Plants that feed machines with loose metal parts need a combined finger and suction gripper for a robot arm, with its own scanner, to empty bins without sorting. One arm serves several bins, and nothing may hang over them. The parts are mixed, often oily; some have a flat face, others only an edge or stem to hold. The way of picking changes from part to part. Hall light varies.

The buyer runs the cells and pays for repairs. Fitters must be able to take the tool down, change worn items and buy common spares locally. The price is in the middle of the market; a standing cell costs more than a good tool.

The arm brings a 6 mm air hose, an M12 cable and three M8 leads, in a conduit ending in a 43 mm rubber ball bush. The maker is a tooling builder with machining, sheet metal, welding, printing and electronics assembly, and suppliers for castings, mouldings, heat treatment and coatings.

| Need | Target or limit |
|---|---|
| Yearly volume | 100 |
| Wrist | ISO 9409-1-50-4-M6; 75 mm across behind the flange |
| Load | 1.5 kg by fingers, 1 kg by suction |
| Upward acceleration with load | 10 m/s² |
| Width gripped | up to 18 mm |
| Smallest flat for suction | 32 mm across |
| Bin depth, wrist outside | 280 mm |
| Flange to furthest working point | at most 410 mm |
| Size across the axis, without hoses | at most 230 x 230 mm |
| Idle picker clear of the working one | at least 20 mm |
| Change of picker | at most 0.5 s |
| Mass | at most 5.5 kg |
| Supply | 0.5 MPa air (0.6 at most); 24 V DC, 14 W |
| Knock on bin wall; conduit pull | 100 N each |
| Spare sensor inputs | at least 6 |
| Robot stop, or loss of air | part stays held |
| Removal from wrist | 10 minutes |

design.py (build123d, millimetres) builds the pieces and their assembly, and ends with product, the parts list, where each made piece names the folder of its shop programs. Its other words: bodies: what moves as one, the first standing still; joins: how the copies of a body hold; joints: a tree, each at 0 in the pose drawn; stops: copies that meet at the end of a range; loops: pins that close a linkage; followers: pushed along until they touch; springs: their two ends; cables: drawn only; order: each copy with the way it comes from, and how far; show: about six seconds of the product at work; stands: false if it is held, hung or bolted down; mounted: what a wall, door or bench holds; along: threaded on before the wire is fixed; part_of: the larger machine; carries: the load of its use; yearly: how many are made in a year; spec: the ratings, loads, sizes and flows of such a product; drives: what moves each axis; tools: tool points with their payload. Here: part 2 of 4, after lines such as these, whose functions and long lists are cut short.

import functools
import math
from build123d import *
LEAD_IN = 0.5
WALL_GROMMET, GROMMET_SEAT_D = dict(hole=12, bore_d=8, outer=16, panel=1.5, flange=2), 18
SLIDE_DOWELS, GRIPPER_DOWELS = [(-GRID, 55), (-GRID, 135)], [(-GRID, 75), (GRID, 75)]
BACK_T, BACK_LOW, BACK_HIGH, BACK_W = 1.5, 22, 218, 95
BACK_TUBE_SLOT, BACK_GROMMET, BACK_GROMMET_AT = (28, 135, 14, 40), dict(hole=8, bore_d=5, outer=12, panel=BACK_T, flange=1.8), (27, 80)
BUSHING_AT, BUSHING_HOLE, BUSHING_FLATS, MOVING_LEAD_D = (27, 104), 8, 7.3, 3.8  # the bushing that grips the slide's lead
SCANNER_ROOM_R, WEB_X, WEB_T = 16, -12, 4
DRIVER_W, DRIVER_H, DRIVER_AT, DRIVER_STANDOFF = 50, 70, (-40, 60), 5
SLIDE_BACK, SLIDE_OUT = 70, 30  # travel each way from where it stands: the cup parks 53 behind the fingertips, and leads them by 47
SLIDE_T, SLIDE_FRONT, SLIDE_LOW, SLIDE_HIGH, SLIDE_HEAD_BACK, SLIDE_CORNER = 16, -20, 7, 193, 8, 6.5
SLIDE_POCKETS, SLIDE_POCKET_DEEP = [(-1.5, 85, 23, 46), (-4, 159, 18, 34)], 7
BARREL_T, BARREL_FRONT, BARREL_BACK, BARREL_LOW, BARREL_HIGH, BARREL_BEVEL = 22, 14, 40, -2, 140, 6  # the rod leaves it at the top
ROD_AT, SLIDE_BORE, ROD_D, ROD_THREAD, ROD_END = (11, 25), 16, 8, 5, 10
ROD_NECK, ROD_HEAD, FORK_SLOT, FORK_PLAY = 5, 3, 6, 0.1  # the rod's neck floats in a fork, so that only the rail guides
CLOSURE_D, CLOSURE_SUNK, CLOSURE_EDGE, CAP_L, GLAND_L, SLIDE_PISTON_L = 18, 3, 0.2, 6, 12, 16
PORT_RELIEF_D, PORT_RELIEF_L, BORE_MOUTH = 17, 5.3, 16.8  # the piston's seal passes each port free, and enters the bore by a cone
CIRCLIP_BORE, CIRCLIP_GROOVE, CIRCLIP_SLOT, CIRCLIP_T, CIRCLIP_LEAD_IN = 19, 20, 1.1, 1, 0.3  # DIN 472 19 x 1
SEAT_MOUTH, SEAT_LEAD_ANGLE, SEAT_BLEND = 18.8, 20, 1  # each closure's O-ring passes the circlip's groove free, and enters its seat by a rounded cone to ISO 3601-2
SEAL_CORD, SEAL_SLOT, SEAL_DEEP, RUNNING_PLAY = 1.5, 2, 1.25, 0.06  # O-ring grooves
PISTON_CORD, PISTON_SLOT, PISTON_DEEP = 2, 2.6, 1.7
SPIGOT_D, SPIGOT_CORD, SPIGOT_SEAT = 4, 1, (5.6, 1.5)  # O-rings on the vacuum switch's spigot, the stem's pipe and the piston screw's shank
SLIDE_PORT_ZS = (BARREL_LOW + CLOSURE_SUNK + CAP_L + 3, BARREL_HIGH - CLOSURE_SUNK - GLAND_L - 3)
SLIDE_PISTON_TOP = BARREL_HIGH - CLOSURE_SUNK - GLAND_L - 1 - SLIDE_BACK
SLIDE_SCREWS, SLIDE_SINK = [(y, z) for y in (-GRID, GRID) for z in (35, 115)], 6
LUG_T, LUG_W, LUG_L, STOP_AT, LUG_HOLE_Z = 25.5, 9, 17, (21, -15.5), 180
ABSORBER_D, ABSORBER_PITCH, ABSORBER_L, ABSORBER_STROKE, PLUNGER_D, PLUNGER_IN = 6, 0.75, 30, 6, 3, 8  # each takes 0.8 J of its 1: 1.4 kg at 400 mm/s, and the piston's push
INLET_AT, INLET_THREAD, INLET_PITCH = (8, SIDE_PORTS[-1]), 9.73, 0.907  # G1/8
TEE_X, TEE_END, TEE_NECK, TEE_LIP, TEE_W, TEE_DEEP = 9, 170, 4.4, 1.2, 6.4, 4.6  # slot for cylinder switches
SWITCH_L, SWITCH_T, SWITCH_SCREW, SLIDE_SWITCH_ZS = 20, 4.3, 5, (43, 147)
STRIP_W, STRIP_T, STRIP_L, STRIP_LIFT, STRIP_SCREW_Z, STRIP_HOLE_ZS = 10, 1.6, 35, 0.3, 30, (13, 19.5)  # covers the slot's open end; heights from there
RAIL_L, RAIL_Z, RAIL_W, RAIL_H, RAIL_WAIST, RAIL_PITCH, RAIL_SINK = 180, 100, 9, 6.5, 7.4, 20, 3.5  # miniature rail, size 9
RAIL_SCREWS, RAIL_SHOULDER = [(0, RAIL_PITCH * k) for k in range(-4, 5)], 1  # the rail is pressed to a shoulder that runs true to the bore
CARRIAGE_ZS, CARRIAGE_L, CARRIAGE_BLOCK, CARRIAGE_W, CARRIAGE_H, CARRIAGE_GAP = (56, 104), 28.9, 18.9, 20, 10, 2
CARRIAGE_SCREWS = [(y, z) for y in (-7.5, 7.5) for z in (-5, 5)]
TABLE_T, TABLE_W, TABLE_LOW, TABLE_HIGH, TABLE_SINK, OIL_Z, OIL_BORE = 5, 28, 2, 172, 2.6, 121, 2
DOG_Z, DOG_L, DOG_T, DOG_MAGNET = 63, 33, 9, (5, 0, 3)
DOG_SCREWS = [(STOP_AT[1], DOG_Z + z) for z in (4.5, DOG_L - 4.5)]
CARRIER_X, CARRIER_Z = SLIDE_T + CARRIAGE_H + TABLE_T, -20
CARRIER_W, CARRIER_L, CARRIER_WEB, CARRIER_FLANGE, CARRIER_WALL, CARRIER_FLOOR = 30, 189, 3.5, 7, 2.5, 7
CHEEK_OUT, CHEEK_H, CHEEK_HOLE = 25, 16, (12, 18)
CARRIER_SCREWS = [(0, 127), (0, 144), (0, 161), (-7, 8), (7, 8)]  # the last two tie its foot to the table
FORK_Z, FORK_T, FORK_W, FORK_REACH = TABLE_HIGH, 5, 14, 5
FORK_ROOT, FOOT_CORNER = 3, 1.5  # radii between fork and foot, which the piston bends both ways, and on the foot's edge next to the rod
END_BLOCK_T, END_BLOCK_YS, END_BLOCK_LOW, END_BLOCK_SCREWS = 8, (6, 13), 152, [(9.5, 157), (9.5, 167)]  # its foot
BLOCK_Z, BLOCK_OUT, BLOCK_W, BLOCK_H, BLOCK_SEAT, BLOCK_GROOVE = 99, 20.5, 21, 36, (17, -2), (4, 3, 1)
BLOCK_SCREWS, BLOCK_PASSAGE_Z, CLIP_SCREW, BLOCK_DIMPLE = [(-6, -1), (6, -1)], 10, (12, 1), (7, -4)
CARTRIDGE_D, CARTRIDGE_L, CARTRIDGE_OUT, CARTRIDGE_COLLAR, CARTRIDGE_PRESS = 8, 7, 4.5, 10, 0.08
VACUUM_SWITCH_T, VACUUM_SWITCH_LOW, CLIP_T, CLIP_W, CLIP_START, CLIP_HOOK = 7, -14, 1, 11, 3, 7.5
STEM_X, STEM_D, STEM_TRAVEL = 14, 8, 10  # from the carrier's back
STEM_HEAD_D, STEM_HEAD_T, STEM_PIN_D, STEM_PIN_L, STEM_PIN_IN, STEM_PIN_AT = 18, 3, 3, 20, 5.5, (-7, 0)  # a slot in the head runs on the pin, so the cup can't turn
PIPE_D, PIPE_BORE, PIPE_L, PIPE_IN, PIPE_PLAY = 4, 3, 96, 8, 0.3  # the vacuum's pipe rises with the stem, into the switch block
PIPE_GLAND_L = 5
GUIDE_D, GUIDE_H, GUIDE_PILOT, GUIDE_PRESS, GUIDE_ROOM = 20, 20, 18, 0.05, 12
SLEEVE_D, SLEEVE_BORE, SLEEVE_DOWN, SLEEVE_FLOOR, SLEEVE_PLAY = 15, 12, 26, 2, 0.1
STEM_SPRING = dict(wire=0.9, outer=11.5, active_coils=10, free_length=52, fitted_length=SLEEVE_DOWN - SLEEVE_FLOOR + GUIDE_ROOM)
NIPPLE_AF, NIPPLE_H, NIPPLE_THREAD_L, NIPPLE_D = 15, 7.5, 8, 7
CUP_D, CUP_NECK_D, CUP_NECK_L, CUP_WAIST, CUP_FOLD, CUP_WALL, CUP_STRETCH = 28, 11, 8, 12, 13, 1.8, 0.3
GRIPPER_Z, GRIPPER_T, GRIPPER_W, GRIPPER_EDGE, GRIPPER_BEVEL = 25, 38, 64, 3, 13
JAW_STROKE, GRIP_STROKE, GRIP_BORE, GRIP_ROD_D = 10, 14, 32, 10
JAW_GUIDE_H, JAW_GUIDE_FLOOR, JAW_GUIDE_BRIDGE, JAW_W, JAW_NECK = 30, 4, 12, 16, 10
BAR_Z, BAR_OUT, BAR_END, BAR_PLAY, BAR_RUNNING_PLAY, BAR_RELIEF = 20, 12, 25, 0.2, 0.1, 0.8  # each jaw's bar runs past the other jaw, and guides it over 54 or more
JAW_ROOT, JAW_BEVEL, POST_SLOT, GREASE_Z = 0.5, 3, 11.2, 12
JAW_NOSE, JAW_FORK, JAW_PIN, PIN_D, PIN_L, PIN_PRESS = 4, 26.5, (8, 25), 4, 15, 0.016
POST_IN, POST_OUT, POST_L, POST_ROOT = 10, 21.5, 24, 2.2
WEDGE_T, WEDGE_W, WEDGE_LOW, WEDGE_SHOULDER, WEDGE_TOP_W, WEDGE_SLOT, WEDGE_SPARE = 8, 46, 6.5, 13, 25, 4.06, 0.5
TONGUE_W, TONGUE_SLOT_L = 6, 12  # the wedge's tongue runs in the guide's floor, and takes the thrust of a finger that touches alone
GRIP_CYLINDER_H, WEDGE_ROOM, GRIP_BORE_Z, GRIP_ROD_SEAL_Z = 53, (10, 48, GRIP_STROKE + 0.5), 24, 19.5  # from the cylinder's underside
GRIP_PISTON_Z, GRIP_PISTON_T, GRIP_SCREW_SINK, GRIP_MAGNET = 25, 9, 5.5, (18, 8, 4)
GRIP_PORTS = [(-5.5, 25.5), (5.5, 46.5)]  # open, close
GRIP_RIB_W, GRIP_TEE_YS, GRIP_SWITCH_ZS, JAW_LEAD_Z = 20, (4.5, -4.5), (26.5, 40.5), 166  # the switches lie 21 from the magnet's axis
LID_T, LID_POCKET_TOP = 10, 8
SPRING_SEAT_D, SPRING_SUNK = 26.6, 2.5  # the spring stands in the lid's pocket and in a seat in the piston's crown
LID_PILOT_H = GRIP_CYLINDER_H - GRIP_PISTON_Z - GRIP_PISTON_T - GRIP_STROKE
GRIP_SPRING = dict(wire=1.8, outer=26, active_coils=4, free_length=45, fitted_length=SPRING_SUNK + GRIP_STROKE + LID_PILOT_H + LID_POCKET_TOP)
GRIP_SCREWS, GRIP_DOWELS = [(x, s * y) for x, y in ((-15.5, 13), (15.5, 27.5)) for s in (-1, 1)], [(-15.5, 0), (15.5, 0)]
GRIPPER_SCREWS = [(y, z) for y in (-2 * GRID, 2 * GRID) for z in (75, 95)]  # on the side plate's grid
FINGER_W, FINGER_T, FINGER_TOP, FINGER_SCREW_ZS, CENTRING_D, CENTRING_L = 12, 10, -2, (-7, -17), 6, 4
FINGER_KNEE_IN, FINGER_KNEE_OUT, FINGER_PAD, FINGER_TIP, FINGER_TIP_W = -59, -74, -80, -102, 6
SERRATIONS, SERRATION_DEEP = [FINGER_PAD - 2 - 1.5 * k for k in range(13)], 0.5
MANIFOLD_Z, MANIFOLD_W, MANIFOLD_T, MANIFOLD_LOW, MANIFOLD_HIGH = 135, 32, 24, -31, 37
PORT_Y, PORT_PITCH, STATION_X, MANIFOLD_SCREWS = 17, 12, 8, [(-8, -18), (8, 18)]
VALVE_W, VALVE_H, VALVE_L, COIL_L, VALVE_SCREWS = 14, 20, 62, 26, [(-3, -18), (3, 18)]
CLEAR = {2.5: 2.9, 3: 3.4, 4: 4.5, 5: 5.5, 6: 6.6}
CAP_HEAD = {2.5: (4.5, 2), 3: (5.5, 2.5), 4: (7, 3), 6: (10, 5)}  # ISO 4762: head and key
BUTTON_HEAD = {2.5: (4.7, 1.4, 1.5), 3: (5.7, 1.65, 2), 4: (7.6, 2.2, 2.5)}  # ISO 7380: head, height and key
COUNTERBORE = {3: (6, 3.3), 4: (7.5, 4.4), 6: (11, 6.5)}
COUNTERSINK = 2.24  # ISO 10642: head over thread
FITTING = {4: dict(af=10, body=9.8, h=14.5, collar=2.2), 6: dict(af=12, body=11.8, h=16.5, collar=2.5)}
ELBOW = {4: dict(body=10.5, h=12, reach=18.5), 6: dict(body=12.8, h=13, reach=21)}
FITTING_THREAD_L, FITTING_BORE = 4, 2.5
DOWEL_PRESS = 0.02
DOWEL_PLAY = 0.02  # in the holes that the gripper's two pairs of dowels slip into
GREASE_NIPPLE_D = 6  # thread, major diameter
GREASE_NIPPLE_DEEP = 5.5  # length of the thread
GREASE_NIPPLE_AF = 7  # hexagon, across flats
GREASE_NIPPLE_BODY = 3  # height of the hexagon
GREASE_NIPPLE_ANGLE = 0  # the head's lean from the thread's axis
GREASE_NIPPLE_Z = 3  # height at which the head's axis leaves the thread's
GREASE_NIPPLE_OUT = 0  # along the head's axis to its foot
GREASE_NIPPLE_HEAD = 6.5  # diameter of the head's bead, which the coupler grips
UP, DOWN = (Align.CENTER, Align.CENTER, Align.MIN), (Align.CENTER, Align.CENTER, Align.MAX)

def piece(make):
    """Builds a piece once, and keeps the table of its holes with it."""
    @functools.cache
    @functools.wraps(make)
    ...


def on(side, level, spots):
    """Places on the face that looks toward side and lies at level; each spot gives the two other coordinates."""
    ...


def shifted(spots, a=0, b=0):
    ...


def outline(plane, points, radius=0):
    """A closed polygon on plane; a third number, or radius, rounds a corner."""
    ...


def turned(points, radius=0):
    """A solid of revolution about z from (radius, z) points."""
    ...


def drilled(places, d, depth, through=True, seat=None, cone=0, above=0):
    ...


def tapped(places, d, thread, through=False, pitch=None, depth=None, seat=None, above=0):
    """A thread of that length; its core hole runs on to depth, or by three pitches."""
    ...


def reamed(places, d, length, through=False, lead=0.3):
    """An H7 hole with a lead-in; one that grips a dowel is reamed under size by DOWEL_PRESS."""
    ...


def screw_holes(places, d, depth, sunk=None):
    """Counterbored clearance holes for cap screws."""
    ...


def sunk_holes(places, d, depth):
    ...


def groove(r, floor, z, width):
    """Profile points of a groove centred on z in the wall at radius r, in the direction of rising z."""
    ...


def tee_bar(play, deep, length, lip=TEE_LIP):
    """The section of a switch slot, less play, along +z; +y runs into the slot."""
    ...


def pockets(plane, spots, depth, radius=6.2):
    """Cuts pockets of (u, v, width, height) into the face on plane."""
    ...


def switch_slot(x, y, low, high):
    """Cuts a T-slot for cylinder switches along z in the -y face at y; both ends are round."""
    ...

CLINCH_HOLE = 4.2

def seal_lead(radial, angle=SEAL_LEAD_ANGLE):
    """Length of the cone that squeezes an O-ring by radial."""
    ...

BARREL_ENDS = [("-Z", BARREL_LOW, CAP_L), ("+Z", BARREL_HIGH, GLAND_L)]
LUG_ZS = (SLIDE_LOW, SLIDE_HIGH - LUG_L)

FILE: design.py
@piece
def make_slide_body():
    foot = [(SLIDE_FRONT, SLIDE_LOW), (BARREL_FRONT, SLIDE_LOW, SLIDE_CORNER), (BARREL_FRONT, BARREL_LOW), (ROD_AT[1], BARREL_LOW)]
    head = [(ROD_AT[1], BARREL_HIGH), (SLIDE_HEAD_BACK, BARREL_HIGH, SLIDE_CORNER), (SLIDE_HEAD_BACK, SLIDE_HIGH), (SLIDE_FRONT, SLIDE_HIGH)]
    barrel = [(0, BARREL_FRONT), (BARREL_T, BARREL_FRONT), (BARREL_T, BARREL_BACK - BARREL_BEVEL), (BARREL_T - BARREL_BEVEL, BARREL_BACK), (0, BARREL_BACK)]
    with BuildPart() as body:
        extrude(outline(Plane.YZ, foot + head), amount=SLIDE_T + RAIL_SHOULDER, dir=(1, 0, 0))
        with Locations((SLIDE_T, RAIL_W / 2, 0)):  # the rail's seat
            Box(RAIL_SHOULDER, RAIL_W - SLIDE_FRONT, SLIDE_HIGH, align=(Align.MIN, Align.MAX, Align.MIN), mode=Mode.SUBTRACT)
        extrude(outline(Plane.XY.offset(BARREL_LOW), barrel), amount=BARREL_HIGH - BARREL_LOW, dir=(0, 0, 1))
        with Locations(*[(0, SLIDE_FRONT, z) for z in LUG_ZS]):  # lugs of the shock absorbers
            Box(LUG_T, LUG_W, LUG_L, align=Align.MIN)
        pockets(Plane.YZ, SLIDE_POCKETS, SLIDE_POCKET_DEEP)
        switch_slot(TEE_X, SLIDE_FRONT, 0, TEE_END)
        reamed(on("-Z", BARREL_LOW, [ROD_AT]), SLIDE_BORE, BARREL_HIGH - BARREL_LOW, through=True)
        for side, z, length in BARREL_ENDS:  # from each end: circlip groove, cone and seat of the closure, relief at the port, cone into the bore
            r, land, seat = CLOSURE_D / 2, CIRCLIP_BORE / 2, -CLOSURE_SUNK - length
            relief, cone = seat - PORT_RELIEF_L, seat - PORT_RELIEF_L - seal_lead((BORE_MOUTH - SLIDE_BORE) / 2)
            way_in = [(0, cone), (SLIDE_BORE / 2, cone), (BORE_MOUTH / 2, relief), (PORT_RELIEF_D / 2, relief), (PORT_RELIEF_D / 2, seat), (r, seat)]
            lead_in = [(r, -CLOSURE_SUNK - seal_lead(SEAT_MOUTH / 2 - r, SEAT_LEAD_ANGLE), SEAT_BLEND), (SEAT_MOUTH / 2, -CLOSURE_SUNK)]
            circlip = groove(land, CIRCLIP_GROOVE / 2, CIRCLIP_SLOT / 2 - CLOSURE_SUNK, CIRCLIP_SLOT)[1:]
            with Locations(*on(side, z, [ROD_AT])):
                add(turned([*way_in, *lead_in, *circlip, (land, -CIRCLIP_LEAD_IN), (land + CIRCLIP_LEAD_IN, 0), (0, 0)]), mode=Mode.SUBTRACT)
        tapped(on("+Y", BARREL_BACK, [(ROD_AT[0], z) for z in SLIDE_PORT_ZS]), 5, 5, through=True, depth=BARREL_BACK - ROD_AT[1] - SLIDE_BORE / 2 + 1)
        tapped(on("-Y", SLIDE_FRONT, [INLET_AT]), INLET_THREAD, 7.5, pitch=INLET_PITCH)
        drilled(on("-Y", SLIDE_FRONT, [INLET_AT]), 4, 1.5 - SLIDE_FRONT, through=False)
        tapped(on("-X", 0, [(0, INLET_AT[1])]), 5, 5, depth=INLET_AT[0] + 1)
        tapped(on("+X", SLIDE_T, shifted(RAIL_SCREWS, 0, RAIL_Z)), 3, 6)
        drilled(on("+X", SLIDE_T, SLIDE_SCREWS), CLEAR[4], SLIDE_T, seat=(COUNTERBORE[4][0], SLIDE_SINK), above=RAIL_SHOULDER)
        reamed(on("-X", 0, SLIDE_DOWELS), 4 - DOWEL_PRESS, 6)
        drilled(on("+X", LUG_T, [(STOP_AT[1], LUG_HOLE_Z)]), 2, LUG_T - STOP_AT[0] - 2)  # takes the absorber's threadlocker
        tapped(on("-Z", SLIDE_LOW, [STOP_AT]) + on("+Z", SLIDE_HIGH, [STOP_AT]), ABSORBER_D, LUG_L, through=True, pitch=ABSORBER_PITCH)
    return body.part


@piece
def make_slot_cover():
    """Lies along +z from the origin, +y into the slot; its screw bears on the slot's floor and lifts it against the lips."""
    with BuildPart() as cover:
        add(tee_bar(0.25, TEE_DEEP - 0.5, STRIP_L, lip=TEE_LIP + STRIP_LIFT))
        Box(STRIP_W, STRIP_T, STRIP_L, align=(Align.CENTER, Align.MAX, Align.MIN))
        drilled(on("-Y", -STRIP_T, [(0, z) for z in (*STRIP_HOLE_ZS, STRIP_SCREW_Z)]), 1.7, STRIP_T + TEE_DEEP)
    return cover.part


CLOSURE_R, ROD_R = (CLOSURE_D - RUNNING_PLAY) / 2, (ROD_D - RUNNING_PLAY) / 2
CLOSURE_SEAL_Z, GLAND_SEAL_Z = 3, 7  # from the outer face


def closure_wall(length):
    return [(CLOSURE_R - CLOSURE_EDGE, 0), (CLOSURE_R, CLOSURE_EDGE), *groove(CLOSURE_R, CLOSURE_D / 2 - SEAL_DEEP, CLOSURE_SEAL_Z, SEAL_SLOT), (CLOSURE_R, length - CLOSURE_EDGE), (CLOSURE_R - CLOSURE_EDGE, length)]


@piece
def make_slide_cap():
    with BuildPart() as cap:
        revolve(outline(Plane.XZ, [(0, 0), *closure_wall(CAP_L), (0, CAP_L)]), Axis.Z)
    return cap.part


@piece
def make_rod_gland():
    r = ROD_D / 2
    inside = [(r + LEAD_IN, 0), (r, LEAD_IN), *groove(r, ROD_R + SEAL_DEEP, GLAND_SEAL_Z, SEAL_SLOT), (r, GLAND_L - LEAD_IN), (r + LEAD_IN, GLAND_L)]
    with BuildPart() as gland:
        revolve(outline(Plane.XZ, [*closure_wall(GLAND_L), *reversed(inside)]), Axis.Z)
    return gland.part


SLIDE_PISTON_R, PISTON_NOSE = (SLIDE_BORE - 0.1) / 2, 1.5


@piece
def make_slide_piston():
    r, length = SLIDE_PISTON_R, SLIDE_PISTON_L
    wall = [(r - PISTON_NOSE, 0), (r, PISTON_NOSE), *groove(r, SLIDE_BORE / 2 - PISTON_DEEP, length / 2, PISTON_SLOT), (r, length - PISTON_NOSE), (r - PISTON_NOSE, length)]
    with BuildPart() as piston:
        revolve(outline(Plane.XZ, [(0, 0), *wall, (0, length)]), Axis.Z)
        tapped(on("-Z", 0, [(0, 0)]), ROD_THREAD, ROD_END + 1.2, depth=ROD_END + 3)
    return piston.part


ROD_L = FORK_Z - FORK_PLAY / 2 - SLIDE_PISTON_TOP  # from the piston to the neck
ROD_NECK_L = FORK_T + FORK_PLAY
ROD_TOP = ROD_L + ROD_NECK_L + ROD_HEAD
RELIEF_D, RELIEF_L = 3.8, 2.4


@piece
def make_piston_rod():
    """Its origin is the shoulder that lies on the piston; the gland goes on over that end."""
    r = ROD_THREAD / 2
    spigot = [(0, -ROD_END), (r - LEAD_IN, -ROD_END), (r, LEAD_IN - ROD_END), (r, -RELIEF_L), (RELIEF_D / 2, -RELIEF_L), (RELIEF_D / 2, 0)]
    shank = [(ROD_R - LEAD_IN, 0), (ROD_R, seal_lead(LEAD_IN)), *groove(ROD_R, ROD_NECK / 2, ROD_L + ROD_NECK_L / 2, ROD_NECK_L), (ROD_R, ROD_TOP - LEAD_IN), (ROD_R - LEAD_IN, ROD_TOP), (0, ROD_TOP)]
    with BuildPart() as rod:
        revolve(outline(Plane.XZ, spigot + shank), Axis.Z)
    return rod.part


DOG_MAGNET_AT = [(STOP_AT[1], SLIDE_SWITCH_ZS[0] + SLIDE_OUT)]
TABLE_SCREWS = [(y, z + middle) for middle in CARRIAGE_ZS for y, z in CARRIAGE_SCREWS]
OIL_SCREW_AT = on("-Y", SLIDE_FRONT, [(TABLE_T / 2, OIL_Z)])


@piece
def make_slide_table():
    """Drawn at the tool's heights, from the carriages' top."""
    half, wing = TABLE_W / 2, OIL_Z + 4
    slope = -SLIDE_FRONT - half
    front = [(-half, wing + slope, 3.5), (SLIDE_FRONT, wing), (SLIDE_FRONT, DOG_Z), (-half, DOG_Z - slope, 3.5)]
    with BuildPart() as table:
        extrude(outline(Plane.YZ, [(-half, TABLE_LOW, 2), (half, TABLE_LOW, 2), (half, TABLE_HIGH, 2), (-half, TABLE_HIGH, 2), *front]), amount=TABLE_T, dir=(1, 0, 0))
        screw_holes(on("+X", TABLE_T, TABLE_SCREWS), 3, TABLE_T, sunk=TABLE_SINK)
        tapped(on("+X", TABLE_T, CARRIER_SCREWS), 4, TABLE_T, through=True)
        sunk_holes(on("+X", TABLE_T, END_BLOCK_SCREWS + DOG_SCREWS), 3, TABLE_T)
        tapped(OIL_SCREW_AT, 2.5, 5.5, depth=-SLIDE_FRONT)  # oil drips from here onto the rail, over the carriages
        drilled(on("-X", 0, [(0, OIL_Z)]), OIL_BORE, TABLE_T / 2, through=False)
    return table.part


@piece
def make_table_dog():
    """Runs between the shock absorbers, and carries the switches' magnet."""
    with BuildPart() as dog:
        with Locations((0, SLIDE_FRONT, DOG_Z)):
            Box(DOG_T, LUG_W, DOG_L, align=(Align.MAX, Align.MIN, Align.MIN))
        tapped(on("+X", 0, DOG_SCREWS), 3, DOG_T, through=True)
        drilled(on("-X", -DOG_T, DOG_MAGNET_AT), DOG_MAGNET[0] + 0.1, DOG_MAGNET[2], through=False)
    return dog.part


@piece
def make_cup_carrier():
    """A channel with two cheeks and a floor; its origin is the middle of the lower edge of its back."""
    kink = CHEEK_H + CHEEK_OUT - CARRIER_FLANGE
    side = [(0, 0, 2), (CHEEK_OUT, 0), (CHEEK_OUT, CHEEK_H), (CARRIER_FLANGE, kink, 7), (CARRIER_FLANGE, CARRIER_L, 3), (0, CARRIER_L)]
    half = CARRIER_W / 2 - CARRIER_WALL
    with BuildPart() as carrier:
        extrude(outline(Plane.XZ, side), amount=CARRIER_W / 2, both=True)
        extrude(outline(Plane.YZ.offset(CARRIER_WEB), [(-half, CARRIER_FLOOR, 3.2), (half, CARRIER_FLOOR, 3.2), (half, CARRIER_L), (-half, CARRIER_L)]), amount=CHEEK_OUT, dir=(1, 0, 0), mode=Mode.SUBTRACT)
        sunk_holes(on("+X", CARRIER_WEB, shifted(CARRIER_SCREWS, 0, -CARRIER_Z)), 4, CARRIER_WEB)
        sunk_holes(on("-X", 0, shifted(BLOCK_SCREWS, 0, BLOCK_Z - CARRIER_Z)), 3, CARRIER_WEB)
        drilled(on("+Y", CARRIER_W / 2, [CHEEK_HOLE]), 3, CARRIER_WALL)
        reamed(on("-Z", 0, [(STEM_X, 0)]), GUIDE_PILOT, CARRIER_FLOOR, through=True)
    return carrier.part


@piece
def make_end_block():
    """The fork that joins the piston rod to the table."""
    x, y, half, (near, far) = ROD_AT[0] - SLIDE_T - CARRIAGE_H, ROD_AT[1], FORK_W / 2, END_BLOCK_YS
    tip, slot = x - FORK_REACH, FORK_SLOT / 2
    prongs = [(tip, y + half, 2), (tip, y + slot, LEAD_IN), (x + slot + LEAD_IN, y + slot, slot - 0.2), (x + slot + LEAD_IN, y - slot, slot - 0.2), (tip, y - slot, LEAD_IN), (tip, y - half, 2)]
    plan = [(-END_BLOCK_T, near), (0, near), (0, far + 3), (x + 6, y + half, 3), *prongs, (x + 3, y - half, 3), (-END_BLOCK_T, far, 3)]
    with BuildPart() as block:
        with Locations((x, y, FORK_Z)):  # the fork's blank
            Box(2 * y, 2 * y, FORK_T, align=UP)
        with Locations((0, near, END_BLOCK_LOW)):
            Box(END_BLOCK_T, far - near, FORK_Z - END_BLOCK_LOW, align=(Align.MAX, Align.MIN, Align.MIN))
        fillet(block.edges().filter_by(Axis.Z).sort_by_distance((x, y, END_BLOCK_LOW))[0], FOOT_CORNER)
        fillet(block.faces().filter_by(Axis.Z).sort_by(Axis.Z)[1].inner_wires().edges(), FORK_ROOT)
        extrude(outline(Plane.XY.offset(END_BLOCK_LOW), plan), amount=FORK_Z + FORK_T - END_BLOCK_LOW, dir=(0, 0, 1), mode=Mode.INTERSECT)
        tapped(on("+X", 0, END_BLOCK_SCREWS), 3, END_BLOCK_T, through=True)
    return block.part


BLOCK_AXIS = STEM_X - CARRIER_WEB  # the passage lies in line with the stem
SENSING_Y = (BLOCK_SEAT[1] - BLOCK_W / 2) / 2
BLOCK_PORTS = on("-Z", -BLOCK_H / 2, [(BLOCK_AXIS, 0)]) + on("+Y", BLOCK_W / 2, [(BLOCK_AXIS, BLOCK_PASSAGE_Z)])


@piece
def make_switch_block():
    """Leads the vacuum past its switch; its origin is the middle of its foot."""
    half, (x, y), (z, w, deep) = BLOCK_W / 2, BLOCK_SEAT, BLOCK_GROOVE
    with BuildPart() as block:
        extrude(outline(Plane.XY, [(0, -half), (x, -half), (x, y), (BLOCK_OUT, y), (BLOCK_OUT, half), (0, half)]), amount=BLOCK_H / 2, both=True)
        with Locations((BLOCK_OUT, 0, z)):  # groove for a cable tie
            Box(2 * deep, BLOCK_W, w, mode=Mode.SUBTRACT)
        drilled(BLOCK_PORTS[:1], PIPE_D + PIPE_PLAY, BLOCK_H / 2 + BLOCK_PASSAGE_Z, through=False, seat=(CARTRIDGE_D, PIPE_GLAND_L))
        drilled(BLOCK_PORTS[:1], PIPE_D + PIPE_PLAY, 2 * PIPE_GLAND_L, seat=(SPIGOT_SEAT[0], PIPE_GLAND_L + SPIGOT_SEAT[1]))
        reamed(BLOCK_PORTS[1:], CARTRIDGE_D, CARTRIDGE_L + 0.5)
        drilled(on("+X", BLOCK_OUT, [BLOCK_DIMPLE]), 2, 2, through=False)
        drilled(BLOCK_PORTS[1:], 3, half - SENSING_Y + 1, through=False)
        drilled(on("+X", x, [(SENSING_Y, BLOCK_PASSAGE_Z)]), SPIGOT_D + 0.1, x - BLOCK_AXIS, through=False, seat=SPIGOT_SEAT)
        tapped(on("-Y", -half, [CLIP_SCREW]), 3, 5)
        tapped(on("-X", 0, BLOCK_SCREWS), 3, 5.5)
    return block.part


@piece
def make_pipe_gland():
    """Keeps the pipe's O-ring in the block; its collar lies on z = 0."""
    r, collar = (CARTRIDGE_D - RUNNING_PLAY) / 2, CARTRIDGE_COLLAR / 2
    with BuildPart() as gland:
        revolve(outline(Plane.XZ, [(0, -PIPE_GLAND_L), (r - 0.3, -PIPE_GLAND_L), (r, 0.3 - PIPE_GLAND_L), (r, 0), (collar, 0), (collar, CARTRIDGE_OUT - 1), (collar - 1, CARTRIDGE_OUT), (0, CARTRIDGE_OUT)]), Axis.Z)
        drilled(on("+Z", CARTRIDGE_OUT, [(0, 0)]), PIPE_D + PIPE_PLAY, CARTRIDGE_OUT + PIPE_GLAND_L, cone=PIPE_D + PIPE_PLAY + 2 * LEAD_IN)
    return gland.part


CLIP_L = BLOCK_SEAT[0] + VACUUM_SWITCH_T - CLIP_START  # to the inside of its hook


@piece
def make_switch_clip():
    """Lies flat, its hook up."""
    t, length = CLIP_T, CLIP_L
    with BuildPart() as clip:
        extrude(outline(Plane.XZ, [(0, 0), (length + t, 0, 2 * t), (length + t, CLIP_HOOK), (length, CLIP_HOOK), (length, t, t), (0, t)]), amount=CLIP_W / 2, both=True)
        drilled(on("-Z", 0, [(CLIP_SCREW[0] - CLIP_START, 0)]), CLEAR[3], t)
    return clip.part


@piece
def make_stem_guide():
    r, pilot, room, stem = GUIDE_D / 2, (GUIDE_PILOT + GUIDE_PRESS) / 2, SLEEVE_D / 2, STEM_D / 2
    outside = [(pilot - 0.3, 0), (pilot, LEAD_IN), (pilot, CARRIER_FLOOR), (r - 0.3, CARRIER_FLOOR), (r, CARRIER_FLOOR + 0.3), (r, GUIDE_H - 1), (r - 1, GUIDE_H)]
    inside = [(stem + 0.3, GUIDE_H), (stem, GUIDE_H - 0.3), (stem, GUIDE_ROOM), (room, GUIDE_ROOM), (room, 0.3), (room + 0.3, 0)]
    with BuildPart() as guide:
        revolve(outline(Plane.XZ, outside + inside), Axis.Z)
        reamed(on("+Z", GUIDE_H, [STEM_PIN_AT]), STEM_PIN_D - DOWEL_PRESS, STEM_PIN_IN)
    return guide.part


STEM_L = SLEEVE_DOWN - SLEEVE_FLOOR + GUIDE_H  # up to its head
STEM_TOP = STEM_L + STEM_HEAD_T


@piece
def make_cup_stem():
    r, head = (STEM_D - RUNNING_PLAY) / 2, STEM_HEAD_D / 2
    with BuildPart() as stem:
        revolve(outline(Plane.XZ, [(0, 0), (r - 0.3, 0), (r, 0.3), (r, STEM_L), (head, STEM_L), (head, STEM_TOP - 0.3), (head - 0.3, STEM_TOP), (0, STEM_TOP)]), Axis.Z)
        with BuildSketch(Plane.XY.offset(STEM_L)):
            with Locations((-head, 0)):
                SlotCenterToCenter(2 * (head + STEM_PIN_AT[0] + 0.3), STEM_PIN_D + RUNNING_PLAY)
        extrude(amount=STEM_HEAD_T, mode=Mode.SUBTRACT)
        tapped(on("-Z", 0, [(0, 0)]), 5, 7.5, depth=STEM_L / 2)
        drilled(on("+Z", STEM_TOP, [(0, 0)]), PIPE_BORE, STEM_TOP - STEM_L / 2, seat=(PIPE_D + 0.1, PIPE_IN))
    return stem.part


@piece
def make_stem_pipe():
    r, hole = PIPE_D / 2, PIPE_BORE / 2
    with BuildPart() as pipe:
        revolve(outline(Plane.XZ, [(hole, 0), (r, 0), (r, PIPE_L - seal_lead(0.3)), (r - 0.3, PIPE_L), (hole, PIPE_L)]), Axis.Z)
    return pipe.part


SLEEVE_L = SLEEVE_DOWN + GUIDE_ROOM - STEM_TRAVEL


@piece
def make_spring_sleeve():
    with BuildPart() as sleeve:
        Cylinder((SLEEVE_D - SLEEVE_PLAY) / 2, SLEEVE_L, align=UP)
        chamfer(sleeve.edges().filter_by(GeomType.CIRCLE), 0.3)
        drilled(on("+Z", SLEEVE_L, [(0, 0)]), 5.2, SLEEVE_L, seat=(SLEEVE_BORE, SLEEVE_L - SLEEVE_FLOOR))
    return sleeve.part


def coil_spring(wire, outer, fitted_length, **coils):
    with BuildPart() as spring:
        Cylinder(outer / 2, fitted_length, align=UP)
        Cylinder(outer / 2 - wire, fitted_length, align=UP, mode=Mode.SUBTRACT)
    return spring.part


@piece
def make_stem_spring():
    return coil_spring(**STEM_SPRING)


# ================================================================ Finger gripper
def gripper_block(height):
    x, y = GRIPPER_T / 2, GRIPPER_W / 2
    with BuildPart() as block:
        corners = [(x, -y, GRIPPER_EDGE), (x, y, GRIPPER_EDGE), (-x, y, GRIPPER_EDGE), (-x, GRIPPER_BEVEL - y), (GRIPPER_BEVEL - x, -y)]
        extrude(outline(Plane.XY, corners), amount=height, dir=(0, 0, 1))
    return block.part


@piece
def make_jaw_guide():
    with BuildPart() as guide:
        add(gripper_block(JAW_GUIDE_H))
        for w, floor in ((JAW_W, JAW_GUIDE_FLOOR), (2 * (BAR_OUT + BAR_PLAY), BAR_Z)):  # the cylinder closes this stepped channel
            with Locations((0, 0, floor)):
                Box(w, GRIPPER_W, JAW_GUIDE_H, align=UP, mode=Mode.SUBTRACT)
        for s in (-1, 1):  # clears the radius under each bar
            with Locations(Pos(s * JAW_W / 2, 0, BAR_Z) * Rot(0, 45, 0)):
                Box(BAR_RELIEF * math.sqrt(2), GRIPPER_W, BAR_RELIEF * math.sqrt(2), mode=Mode.SUBTRACT)
        with BuildSketch():
            with Locations(*[(0, s * (GRIPPER_W + JAW_GUIDE_BRIDGE) / 2) for s in (-1, 1)]):
                RectangleRounded(POST_SLOT, GRIPPER_W, 3.5)
            RectangleRounded(TONGUE_SLOT_L, TONGUE_W + RUNNING_PLAY, 1.8)
        extrude(amount=JAW_GUIDE_FLOOR, mode=Mode.SUBTRACT)
        drilled(on("+Z", JAW_GUIDE_H, GRIP_SCREWS), CLEAR[3], JAW_GUIDE_H)
        reamed(on("+Z", JAW_GUIDE_H, GRIP_DOWELS), 3 - DOWEL_PRESS, 5.5)
        tapped(on("-X", -GRIPPER_T / 2, [(0, GREASE_Z)]), 6, 7.5, through=True, depth=(GRIPPER_T - JAW_W) / 2)
    return guide.part


GRIP_ROD_R = (GRIP_ROD_D - RUNNING_PLAY) / 2
GRIP_CYLINDER_Z, GRIP_RIB_X = GRIPPER_Z + JAW_GUIDE_H, -GRIPPER_T / 2 - TEE_DEEP
GRIP_TEES = [Pos(GRIP_RIB_X, y) * Rot(0, 0, -90) for y in GRIP_TEE_YS]

@piece
def make_gripper_cylinder():
    w, length, deep = WEDGE_ROOM
    with BuildPart() as cylinder:
        add(gripper_block(GRIP_CYLINDER_H))
        with Locations((0, 0, GRIP_BORE_Z)):
            Cylinder(GRIP_BORE / 2, GRIP_CYLINDER_H, align=UP, mode=Mode.SUBTRACT)
        chamfer(cylinder.faces().sort_by(Axis.Z)[-1].inner_wires().edges(), LEAD_IN)
        with BuildSketch():
            RectangleRounded(w, length, 3.2)
        extrude(amount=deep, mode=Mode.SUBTRACT)
        reamed(on("+Z", GRIP_BORE_Z, [(0, 0)]), GRIP_ROD_D, GRIP_BORE_Z - deep, through=True)
        with Locations((0, 0, GRIP_ROD_SEAL_Z)):
            Cylinder(GRIP_ROD_R + SEAL_DEEP, SEAL_SLOT, mode=Mode.SUBTRACT)
        with Locations((GRIP_RIB_X, 0)):  # rib of the switches, which slide in past the lid
            Box(TEE_DEEP, GRIP_RIB_W, GRIP_CYLINDER_H, align=(Align.MIN, Align.CENTER, Align.MIN))
        with Locations(*GRIP_TEES):
            add(tee_bar(0, TEE_DEEP, GRIP_CYLINDER_H), mode=Mode.SUBTRACT)
        tapped(on("+Y", GRIPPER_W / 2, GRIP_PORTS), 5, 5)
        drilled(on("+Y", GRIPPER_W / 2, GRIP_PORTS), FITTING_BORE, (GRIPPER_W - GRIP_BORE) / 2 + 3)
        screw_holes(on("-X", -GRIPPER_T / 2, shifted(GRIPPER_SCREWS, 0, -GRIP_CYLINDER_Z)), 4, GRIPPER_T)
        reamed(on("+X", GRIPPER_T / 2, shifted(GRIPPER_DOWELS, 0, -GRIP_CYLINDER_Z)), 4 - DOWEL_PRESS, 6)
        tapped(on("-Z", 0, GRIP_SCREWS) + on("+Z", GRIP_CYLINDER_H, GRIP_SCREWS), 3, 8)
        reamed(on("-Z", 0, GRIP_DOWELS), 3 + DOWEL_PLAY, 5.5)
    return cylinder.part


@piece
def make_gripper_lid():
    r = (GRIP_BORE - RUNNING_PLAY) / 2
    with BuildPart() as lid:
        add(gripper_block(LID_T))
        revolve(outline(Plane.XZ, [(0, -LID_PILOT_H), (r - LEAD_IN, -LID_PILOT_H), (r, LEAD_IN - LID_PILOT_H), *groove(r, GRIP_BORE / 2 - SEAL_DEEP, -LID_PILOT_H / 2, SEAL_SLOT), (r, 0), (0, 0)]), Axis.Z)
        with Locations((0, 0, LID_POCKET_TOP)):  # seat of the spring
            Cylinder(SPRING_SEAT_D / 2, LID_POCKET_TOP + LID_PILOT_H, align=DOWN, mode=Mode.SUBTRACT)
        drilled(on("-Z", 0, GRIP_SCREWS), CLEAR[3], LID_T)
    return lid.part


GRIP_PISTON_R, GRIP_PISTON_TOP = (GRIP_BORE - 0.1) / 2, GRIP_PISTON_Z + GRIP_PISTON_T


@piece
def make_gripper_piston():
    """Piston and rod in one; its origin is the rod's end, which lies on the wedge."""
    r, low, top, (magnet, _, sunk) = GRIP_PISTON_R, GRIP_PISTON_Z, GRIP_PISTON_TOP, GRIP_MAGNET
    wall = [(GRIP_ROD_R - LEAD_IN, 0), (GRIP_ROD_R, seal_lead(LEAD_IN)), (GRIP_ROD_R, low), (r - PISTON_NOSE, low), (r, low + PISTON_NOSE), *groove(r, GRIP_BORE / 2 - PISTON_DEEP, (low + top) / 2, PISTON_SLOT), (r, top - PISTON_NOSE), (r - PISTON_NOSE, top)]
    crown = [(SPRING_SEAT_D / 2, top), (SPRING_SEAT_D / 2, top - SPRING_SUNK), (magnet / 2 + 0.1, top - SPRING_SUNK), (magnet / 2 + 0.1, top - sunk), (0, top - sunk)]
    with BuildPart() as piston:
        revolve(outline(Plane.XZ, [(0, 0), *wall, *crown]), Axis.Z)
        screw_holes(on("+Z", top, [(0, 0)]), 4, top, sunk=GRIP_SCREW_SINK)
        with Locations((0, 0, top - GRIP_SCREW_SINK)):  # seat of the screw's seal
            Cylinder(SPIGOT_SEAT[0] / 2, SPIGOT_SEAT[1], align=DOWN, mode=Mode.SUBTRACT)
    return piston.part


@piece
def make_wedge():
    """Drawn at the gripper's heights, with the jaws closed."""
    tongue = [(TONGUE_W / 2 - LEAD_IN, -GRIP_STROKE), (TONGUE_W / 2, LEAD_IN - GRIP_STROKE), (TONGUE_W / 2, WEDGE_LOW, 1.6)]
    right = [*tongue, (WEDGE_W / 2, WEDGE_LOW, 1), (WEDGE_W / 2, WEDGE_SHOULDER, 2), (WEDGE_TOP_W / 2, JAW_GUIDE_H, 2)]
    slope = math.degrees(math.atan2(GRIP_STROKE, JAW_STROKE))
    with BuildPart() as wedge:
        extrude(outline(Plane.YZ, [*right, *((-p[0], *p[1:]) for p in reversed(right))]), amount=WEDGE_T / 2, both=True)
        with BuildSketch(Plane.YZ):
            for s in (-1, 1):
                with Locations((s * (JAW_PIN[0] + JAW_STROKE / 2), JAW_PIN[1] - GRIP_STROKE / 2)):
                    SlotCenterToCenter(math.hypot(JAW_STROKE, GRIP_STROKE) + 2 * WEDGE_SPARE, WEDGE_SLOT, rotation=-s * slope)
        extrude(amount=WEDGE_T / 2, both=True, mode=Mode.SUBTRACT)
        tapped(on("+Z", JAW_GUIDE_H, [(0, 0)]), 4, 8)
    return wedge.part


JAW_LOW, JAW_HIGH, JAW_HALF = JAW_GUIDE_FLOOR + RUNNING_PLAY / 2, JAW_GUIDE_H - RUNNING_PLAY / 2, (JAW_W - RUNNING_PLAY) / 2
BAR_LOW, BAR_IN = JAW_HIGH - (JAW_GUIDE_H - BAR_Z - BAR_RUNNING_PLAY), JAW_W / 2 + BAR_PLAY
FINGER_SCREWS = [(0, z) for z in FINGER_SCREW_ZS]


@piece
def make_base_jaw(stock=0):
    """Drawn at the gripper's heights, closed; stock is left on the guide faces and in the pin's hole until they are ground."""
    end, low, high = GRIPPER_W / 2, JAW_LOW - stock, JAW_HIGH + stock
    with BuildPart() as jaw:
        half = JAW_HALF + stock
        plan = [(-half, JAW_NOSE), (half, JAW_NOSE), (half, end - JAW_BEVEL), (half - JAW_BEVEL + 1, end), (-half, end)]
        extrude(outline(Plane.XY.offset(low), plan), amount=high - low, dir=(0, 0, 1))
        extrude(outline(Plane.YZ, [(POST_IN, -POST_L, 1), (POST_OUT, -POST_L), (POST_OUT, 1, 3.2), (end, 1), (end, low + 1), (JAW_NOSE, low + 1), (JAW_NOSE, low), (POST_IN, low, POST_ROOT)]), amount=JAW_NECK / 2, both=True)
        bar = [(BAR_IN, -end), (BAR_OUT, -end), (BAR_OUT, BAR_END), (half, BAR_END, JAW_ROOT), (half, BAR_END + 1), (WEDGE_T / 2, BAR_END + 1), (WEDGE_T / 2, JAW_NOSE), (BAR_IN, JAW_NOSE, 3.2)]
        extrude(outline(Plane.XY.offset(BAR_LOW - stock), bar), amount=high - BAR_LOW + stock, dir=(0, 0, 1))
        root = [(half, BAR_LOW - stock, JAW_ROOT), (half, BAR_LOW - 1), (half - 1, BAR_LOW - 1), (half - 1, BAR_LOW + 1), (half + 1, BAR_LOW + 1), (half + 1, BAR_LOW - stock)]
        extrude(outline(Plane.XZ.offset(-BAR_END), root), amount=BAR_END - JAW_NOSE, dir=(0, -1, 0))  # radius under the bar
        with BuildSketch(Plane.XY.offset(WEDGE_LOW - 0.5)):  # fork round the wedge
            RectangleRounded(WEDGE_T + 0.3, 2 * JAW_FORK, 3.2)
        extrude(amount=JAW_GUIDE_H, mode=Mode.SUBTRACT)
        fillet([e for e in jaw.edges().filter_by_position(Axis.Z, WEDGE_LOW - 0.51, WEDGE_LOW - 0.49) if e.center().Y > JAW_NOSE + 1], JAW_ROOT)
        for s in (-1, 1):  # radius between post and guide face
            root = [(s * JAW_NECK / 2, low, JAW_ROOT), (s * JAW_NECK / 2, low - 1), (s * (JAW_NECK / 2 - 1), low - 1), (s * (JAW_NECK / 2 - 1), low + 1), (s * (JAW_NECK / 2 + 1), low + 1), (s * (JAW_NECK / 2 + 1), low)]
            extrude(outline(Plane.XZ.offset(-end), root), amount=end - POST_IN, dir=(0, -1, 0))
        reamed(on("+X", BAR_OUT, [JAW_PIN]), PIN_D - PIN_PRESS - 2 * stock, BAR_OUT + JAW_HALF + stock, through=True, lead=0.3 + 2 * stock)
        tapped(on("+Y", POST_OUT, FINGER_SCREWS), 4, POST_OUT - POST_IN, through=True, seat=(CENTRING_D, CENTRING_L / 2 + 0.1))
    return jaw.part


@piece
def make_finger(serrated=True):
    """Drawn at the gripper's heights; its gripping face lies at y = 0."""
    out = POST_OUT + FINGER_T
    side = [(POST_OUT, FINGER_TOP), (POST_OUT, FINGER_KNEE_IN, 4.5), (0, FINGER_PAD), (0, FINGER_TIP), (FINGER_TIP_W, FINGER_TIP, 0.5), (out, FINGER_KNEE_OUT, 1), (out, FINGER_TOP, 1)]
    with BuildPart() as finger:
        extrude(outline(Plane.YZ, side), amount=FINGER_W / 2, both=True)
        for z in SERRATIONS if serrated else ():
            extrude(outline(Plane.YZ, [(0, z - SERRATION_DEEP), (SERRATION_DEEP, z), (0, z + SERRATION_DEEP)]), amount=FINGER_W / 2, both=True, mode=Mode.SUBTRACT)
        screw_holes(on("+Y", out, FINGER_SCREWS), 4, FINGER_T)
        drilled(on("-Y", POST_OUT, FINGER_SCREWS), CLEAR[4], FINGER_T / 2, seat=(CENTRING_D, CENTRING_L / 2 + 0.1))
    return finger.part


@piece
def make_gripper_spring():
    return coil_spring(**GRIP_SPRING)


# ================================================================ Valves
VALVE_PORTS = [k * PORT_PITCH for k in range(-2, 3)]  # exhaust, A, supply, B, exhaust
MANIFOLD_VALVE_SCREWS = [(s * STATION_X + x, z) for s in (-1, 1) for x, z in VALVE_SCREWS]


@piece
def make_manifold():
    """Its origin is on its foot, at the height of the valves' supply ports."""
    half = MANIFOLD_W / 2
    with BuildPart() as manifold:
        with BuildSketch(Plane.XZ):
            with Locations((0, MANIFOLD_LOW)):
                RectangleRounded(MANIFOLD_W, MANIFOLD_HIGH - MANIFOLD_LOW, 1, align=(Align.CENTER, Align.MIN))
        extrude(amount=-MANIFOLD_T)
        drilled(on("+Y", MANIFOLD_T, [(s * STATION_X, z) for s in (-1, 1) for z in VALVE_PORTS]), 3, MANIFOLD_T - PORT_Y)
        for side, x in (("+X", half), ("-X", -half)):
            tapped(on(side, x, [(PORT_Y, z) for z in VALVE_PORTS if z]), 5, 5, depth=half - STATION_X + 1.5)
        tapped(on("+X", half, [(PORT_Y, 0)]), 5, 5, depth=half + STATION_X + 1.5)  # supply to both valves, and on to the ejector
        tapped(on("+Z", MANIFOLD_HIGH, [(0, PORT_Y)]), 5, 5, through=True, depth=MANIFOLD_HIGH)
        tapped(on("+Y", MANIFOLD_T, MANIFOLD_VALVE_SCREWS), 2.5, 7)
        tapped(on("-Y", 0, MANIFOLD_SCREWS), 4, 7.5)
    return manifold.part


# ================================================================ Bought parts
def key_socket(af, top, depth):
    with BuildSketch(Plane.XY.offset(top)) as key:
        RegularPolygon(af / 2, 6, major_radius=False)
    extrude(key.sketch, amount=-depth, mode=Mode.SUBTRACT)


def hexagon(af, low, high):
    with BuildSketch(Plane.XY.offset(low)) as flats:
        RegularPolygon(af / 2, 6, major_radius=False)
    extrude(flats.sketch, amount=high - low)


def shank(d, length):
    return [(0, -length), (0.39 * d, -length), (d / 2, 0.11 * d - length)]


@piece
def make_cap_screw(d, length):
    head, key = CAP_HEAD[d]
    with BuildPart() as screw:
        revolve(outline(Plane.XZ, [*shank(d, length), (d / 2, 0), (head / 2, 0), (head / 2, 0.9 * d), (head / 2 - 0.1 * d, d), (0, d)]), Axis.Z)
        key_socket(key, d, 0.55 * d)
    return screw.part


@piece
def make_button_screw(d, length):
    head, high, key = BUTTON_HEAD[d]
    with BuildPart() as screw:
        with BuildSketch(Plane.XZ):
            with BuildLine():
                Polyline((0.7 * key, high), (0, high), *shank(d, length), (d / 2, 0), (head / 2, 0), (head / 2, 0.15 * high))
                RadiusArc((head / 2, 0.15 * high), (0.7 * key, high), -0.55 * head)
            make_face()
        revolve(axis=Axis.Z)
        key_socket(key, high, 0.6 * high)
    return screw.part


@piece
def make_countersunk_screw(d, length):
    head = COUNTERSINK * d
    with BuildPart() as screw:
        revolve(outline(Plane.XZ, [*shank(d, length), (d / 2, (d - head) / 2), (head / 2, 0), (0, 0)]), Axis.Z)
        key_socket(BUTTON_HEAD[d][2], 0, 0.4 * d)
    return screw.part


@piece
def make_set_screw(d, length):
    with BuildPart() as screw:
        revolve(outline(Plane.XZ, [*shank(d, length), (d / 2, 0), (0, 0)]), Axis.Z)
        key_socket(d / 2, 0, d / 2)
    return screw.part


@piece
def make_tapping_screw():
    with BuildPart() as screw:
        revolve(outline(Plane.XZ, [(0, -6.5), (0.2, -6.5), (1.1, -4.7), (1.1, 0), (2.1, 0), (2.1, 1.1), (1.4, 1.8), (0, 1.8)]), Axis.Z)
    return screw.part


@piece
def make_nut(d, af, height):
    with BuildPart() as nut:
        hexagon(af, 0, height)
        revolve(outline(Plane.XZ, [(d / 2, 0), (af / 2, 0), (0.6 * af, 0.06 * af), (0.6 * af, height - 0.06 * af), (af / 2, height), (d / 2, height)]), Axis.Z, mode=Mode.INTERSECT)
    return nut.part


@piece
def make_shock_absorber():
    """Its nose, which is the hard stop, lies on z = 0."""
    r = ABSORBER_D / 2
    with BuildPart() as body:
        revolve(outline(Plane.XZ, [*shank(ABSORBER_D, ABSORBER_L), (r, -2), (r - 0.5, -1.5), (r - 0.5, 0), (0, 0)]), Axis.Z)
        Cylinder((PLUNGER_D + RUNNING_PLAY) / 2, PLUNGER_IN + ABSORBER_STROKE, align=DOWN, mode=Mode.SUBTRACT)
        key_socket(2.5, 2 - ABSORBER_L, 2)
    return body.part


@piece
def make_absorber_plunger():
    with BuildPart() as plunger:
        revolve(outline(Plane.XZ, [(0, -PLUNGER_IN), (PLUNGER_D / 2, -PLUNGER_IN), (PLUNGER_D / 2, ABSORBER_STROKE, 0.4), (0, ABSORBER_STROKE)]), Axis.Z)
    return plunger.part


def make_grease_nipple_nipple():
    lean = math.radians(GREASE_NIPPLE_ANGLE)
    along = (math.sin(lean), 0, math.cos(lean))
    with BuildPart() as nipple:
        Cylinder(GREASE_NIPPLE_D / 2, GREASE_NIPPLE_DEEP, align=(Align.CENTER, Align.CENTER, Align.MAX))
        chamfer(nipple.edges().group_by(Axis.Z)[0], 0.6)
        with BuildSketch():
            RegularPolygon(GREASE_NIPPLE_AF / 2, 6, major_radius=False, rotation=30)  # a flat faces +x
        extrude(amount=GREASE_NIPPLE_BODY)
        with BuildSketch(Plane(origin=(0, 0, GREASE_NIPPLE_Z), x_dir=(along[2], 0, -along[0]), z_dir=(0, -1, 0))):  # half the head
            f = GREASE_NIPPLE_OUT
            Polygon((0, 0), (3, 0), (3, f), (2.45, f + 1.4), (2.45, f + 2.8), (GREASE_NIPPLE_HEAD / 2, f + 3.8), (GREASE_NIPPLE_HEAD / 2, f + 4.9), (1.6, f + 7.5), (0, f + 7.5), align=None)
        revolve(axis=Axis((0, 0, GREASE_NIPPLE_Z), along))
        with Locations(Plane(origin=(0, 0, GREASE_NIPPLE_Z), x_dir=(along[2], 0, -along[0]), z_dir=along).offset(GREASE_NIPPLE_OUT + 7.5)):
            Cylinder(1, 1, mode=Mode.SUBTRACT)
            with Locations((0, 0, -0.9)):
                Sphere(0.9)  # the ball that closes it
        with Locations((0, 0, -GREASE_NIPPLE_DEEP)):
            Cylinder(1.25, GREASE_NIPPLE_DEEP + GREASE_NIPPLE_Z, align=(Align.CENTER, Align.CENTER, Align.MIN), mode=Mode.SUBTRACT)
    return nipple.part


@piece
def make_dowel(d, length):
    with BuildPart() as pin:
        Cylinder(d / 2, length, align=UP)
        chamfer(pin.edges().filter_by(GeomType.CIRCLE), 0.1 * d)
    return pin.part


@piece
def make_ring(outer, inner, height):
    """Disc and ring magnets, centring sleeves, foam rings and glass."""
    with BuildPart() as ring:
        Cylinder(outer / 2, height, align=UP)
        if inner:
            Cylinder(inner / 2, height, align=UP, mode=Mode.SUBTRACT)
    return ring.part


@piece
def make_o_ring(inner, cord):
    with BuildPart() as ring:
        Torus((inner + cord) / 2, cord / 2)
    return ring.part


@piece
def make_circlip():
    r = CIRCLIP_GROOVE / 2
    with BuildPart() as clip:
        with BuildSketch():
            Circle(r)
            with Locations((0, -0.4)):
                Circle(r - 1.7, mode=Mode.SUBTRACT)
            with Locations((-3.5, 2.8 - r), (3.5, 2.8 - r)):
                Circle(1.7)
                Circle(0.85, mode=Mode.SUBTRACT)
            Rectangle(3.6, 2 * r, align=(Align.CENTER, Align.MAX), mode=Mode.SUBTRACT)
        extrude(amount=CIRCLIP_T)
    return clip.part


@piece
def make_standoff():
    with BuildPart() as standoff:
        hexagon(5.5, 0, DRIVER_STANDOFF)
        Cylinder(3 / 2, WEB_T, align=DOWN)
        with Locations((0, 0, DRIVER_STANDOFF)):
            Cylinder(3 / 2, 4, align=DOWN, mode=Mode.SUBTRACT)
    return standoff.part


@piece
def make_clinch_nut():
    with BuildPart() as nut:
        revolve(outline(Plane.XZ, [(1.5, -0.9), (CLINCH_HOLE / 2, -0.9), (CLINCH_HOLE / 2, 0), (3.15, 0), (3.15, 1.5), (1.5, 1.5)]), Axis.Z)
    return nut.part


def grommet(hole, bore_d, outer, panel, flange):
    r, rim = hole / 2, outer / 2
    with BuildPart() as ring:
        revolve(outline(Plane.XZ, [(bore_d / 2, -flange), (rim, -flange, 0.6), (rim, 0), (r, 0), (r, panel), (rim, panel), (rim, panel + flange, 0.6), (bore_d / 2, panel + flange)]), Axis.Z)
    return ring.part


@piece
def make_back_grommet():
    return grommet(**BACK_GROMMET)


@piece
def make_wall_grommet():
    return grommet(**WALL_GROMMET)


@piece
def make_strain_relief():
    """Drawn closed round its lead; the head lies on z = 0."""
    r, neck, tail = BUSHING_HOLE / 2, BACK_T + 0.2, 7.2
    with BuildPart() as bushing:
        revolve(outline(Plane.XZ, [(0, 0), (0, -tail), (r - 0.9, -tail), (r + 0.5, -neck), (r - 0.1, -neck), (r - 0.1, 0)]), Axis.Z)
        Box(2 * BUSHING_HOLE, BUSHING_FLATS - 0.2, 2 * tail, mode=Mode.INTERSECT)
        with BuildSketch():
            Circle(11 / 2)
            Rectangle(12, BUSHING_FLATS + 2.4, mode=Mode.INTERSECT)
        extrude(amount=4.8)
        Cylinder(MOVING_LEAD_D / 2, 2 * tail, mode=Mode.SUBTRACT)
    return bushing.part


def fitting(tube, d, thread, af, bore_d, collar):
    size = FITTING[tube]
    top = size["h"] + collar
    with BuildPart() as body:
        Cylinder(size["body"] / 2, size["h"], align=UP)
        chamfer(body.faces().sort_by(Axis.Z)[-1].edges(), 0.6)
        hexagon(af, 0, 4)
        Cylinder(d / 2, thread, align=DOWN)
        Cylinder(tube / 2 + 2, top, align=UP)
        Cylinder(bore_d / 2, 3 * top, mode=Mode.SUBTRACT)
        with Locations((0, 0, top)):
            Cylinder(tube / 2 + 0.1, top - 2, align=DOWN, mode=Mode.SUBTRACT)
    return body.part


@piece
def make_push_in_fitting(tube):
    return fitting(tube, 5, FITTING_THREAD_L, FITTING[tube]["af"], FITTING_BORE, FITTING[tube]["collar"])


@piece
def make_air_inlet():
    return fitting(6, INLET_THREAD, 6, 13, 4.5, FITTING[6]["collar"])


@piece
def make_push_in_elbow(tube):
    """The tube goes in from +x."""
    size = ELBOW[tube]
    r, h, reach = size["body"] / 2, size["h"], size["reach"]
    with BuildPart() as elbow:
        hexagon(8, 0, 4)
        Cylinder(5 / 2, FITTING_THREAD_L, align=DOWN)
        with Locations((0, 0, 4)):
            Cylinder(r, h + r - 4, align=UP)
        fillet(elbow.faces().sort_by(Axis.Z)[-1].edges(), 2)
        with Locations(*on("+X", 0, [(0, h)])):
            Cylinder(r - 0.3, reach - 2, align=UP)
            Cylinder(tube / 2 + 2, reach, align=UP)
            Cylinder(FITTING_BORE / 2 - 0.1, reach, align=UP, mode=Mode.SUBTRACT)
        with Locations(*on("+X", reach, [(0, h)])):
            Cylinder(tube / 2 + 0.1, reach - 3.5, align=DOWN, mode=Mode.SUBTRACT)
        with Locations((0, 0, h + FITTING_BORE / 2)):
            Cylinder(FITTING_BORE / 2, 2 * h, align=DOWN, mode=Mode.SUBTRACT)
    return elbow.part


@piece
def make_tube_cartridge():
    r, collar = (CARTRIDGE_D + CARTRIDGE_PRESS) / 2, CARTRIDGE_COLLAR / 2
    with BuildPart() as cartridge:
        revolve(outline(Plane.XZ, [(1.25, -CARTRIDGE_L), (r - 0.4, -CARTRIDGE_L), (r, 0.4 - CARTRIDGE_L), (r, 0), (collar, 0), (collar, CARTRIDGE_OUT, 1), (2.1, CARTRIDGE_OUT), (2.1, 1 - CARTRIDGE_L), (1.25, 1 - CARTRIDGE_L)]), Axis.Z)
    return cartridge.part


@piece
def make_flow_control():
    """An elbow with a slotted needle on top."""
    top = ELBOW[4]["h"] + ELBOW[4]["body"] / 2
    with BuildPart() as control:
        add(make_push_in_elbow(4))
        hexagon(7, top, top + 1.5)
        with Locations((0, 0, top + 1.5)):
            Cylinder(2, 1, align=UP)
            Box(4, 0.8, 1, align=UP, mode=Mode.SUBTRACT)
    return control.part


@piece
def make_silencer():
    with BuildPart() as silencer:
        hexagon(8, 0, 4)
        revolve(outline(Plane.XZ, [(0, -FITTING_THREAD_L), (2.5, -FITTING_THREAD_L), (2.5, 0), (3.5, 0), (3.5, 4), (2.5, 12), (0, 12)]), Axis.Z)
        Cylinder(FITTING_BORE / 2, 2 * FITTING_THREAD_L + 10, mode=Mode.SUBTRACT)
    return silencer.part


def rail_section(length, play):
    w, n, h = RAIL_W / 2 + play, RAIL_WAIST / 2 + play, RAIL_H
    half = [(-play, w), (0.45 * h, w), (0.58 * h, n), (0.68 * h, n), (0.8 * h, w), (0.95 * h + play, w), (h + play, w - 0.05 * h)]
    with BuildPart() as bar:
        extrude(outline(Plane.XY, [*half, *((x, -y) for x, y in reversed(half))]), amount=length / 2, both=True)
    return bar.part


@piece
def make_rail():
    with BuildPart() as rail:
        add(rail_section(RAIL_L, 0))
        drilled(on("+X", RAIL_H, RAIL_SCREWS), 3.5, RAIL_H, seat=(6, RAIL_SINK))
    return rail.part


@piece
def make_carriage():
    with BuildPart() as carriage:
        with Locations((CARRIAGE_GAP, 0, 0)):
            Box(CARRIAGE_H - CARRIAGE_GAP, CARRIAGE_W, CARRIAGE_BLOCK, align=(Align.MIN, Align.CENTER, Align.CENTER))
            Box(CARRIAGE_H - CARRIAGE_GAP - 0.4, CARRIAGE_W - 0.6, CARRIAGE_L, align=(Align.MIN, Align.CENTER, Align.CENTER))
        add(rail_section(CARRIAGE_L, 0.15), mode=Mode.SUBTRACT)
        drilled(on("+X", CARRIAGE_H, CARRIAGE_SCREWS), 3, 3.2)
    return carriage.part


@piece
def make_cylinder_switch():
    """Lies in its T-slot along +z from the origin, the lead at its far end; +y is into the slot."""
    with BuildPart() as switch:
        add(tee_bar(0.1, SWITCH_T, SWITCH_L))
        drilled(on("-Y", 0, [(0, SWITCH_SCREW)]), 2.5, SWITCH_T)
    return switch.part


VACUUM_OUTLET_D, VACUUM_OUTLET_H, VACUUM_LEAD_TURN = 6.6, 7, 125  # the lead leaves its outlet sideways, toward the back
VACUUM_LEAD_AT = (BLOCK_SEAT[0] + VACUUM_SWITCH_T / 2, SENSING_Y, (BLOCK_H + VACUUM_OUTLET_H) / 2)


@piece
def make_vacuum_switch():
    """Drawn from the origin of its block."""
    (x, y), half = BLOCK_SEAT, BLOCK_W / 2
    with BuildPart() as switch:
        extrude(outline(Plane.XY.offset(VACUUM_SWITCH_LOW), [(x, y), (x, -half), (x + VACUUM_SWITCH_T, -half, 1.2), (x + VACUUM_SWITCH_T, y, 1.2)]), amount=BLOCK_H / 2 - VACUUM_SWITCH_LOW, dir=(0, 0, 1))
        with Locations((*VACUUM_LEAD_AT[:2], BLOCK_H / 2)):
            Cylinder(VACUUM_OUTLET_D / 2, VACUUM_OUTLET_H, align=UP)
        fillet(switch.faces().sort_by(Axis.Z)[-1].edges(), 1.5)
        with Locations(*on("-X", x, [(SENSING_Y, BLOCK_PASSAGE_Z)])):  # spigot
            Cylinder(SPIGOT_D / 2, 4, align=UP)
            Cylinder(1.5 / 2, 8, mode=Mode.SUBTRACT)
    return switch.part


@piece
def make_cup_nipple():
    r = NIPPLE_D / 2
    with BuildPart() as nipple:
        hexagon(NIPPLE_AF, -NIPPLE_H, 0)
        revolve(outline(Plane.XZ, [(0, 0), (NIPPLE_AF / 2, 0), (0.6 * NIPPLE_AF, -1), (0.6 * NIPPLE_AF, 1 - NIPPLE_H), (NIPPLE_AF / 2, -NIPPLE_H), (0, -NIPPLE_H)]), Axis.Z, mode=Mode.INTERSECT)
        Cylinder(5 / 2, NIPPLE_THREAD_L, align=UP)
        low = -NIPPLE_H - CUP_NECK_L
        revolve(outline(Plane.XZ, [(0, -NIPPLE_H), (r, -NIPPLE_H), (r, low + 3), (r + 0.7, low + 3), (r, low), (0, low)]), Axis.Z)
        Cylinder(3 / 2, 3 * -low, mode=Mode.SUBTRACT)
    return nipple.part


CUP_L = CUP_NECK_L + 2.5 * CUP_FOLD
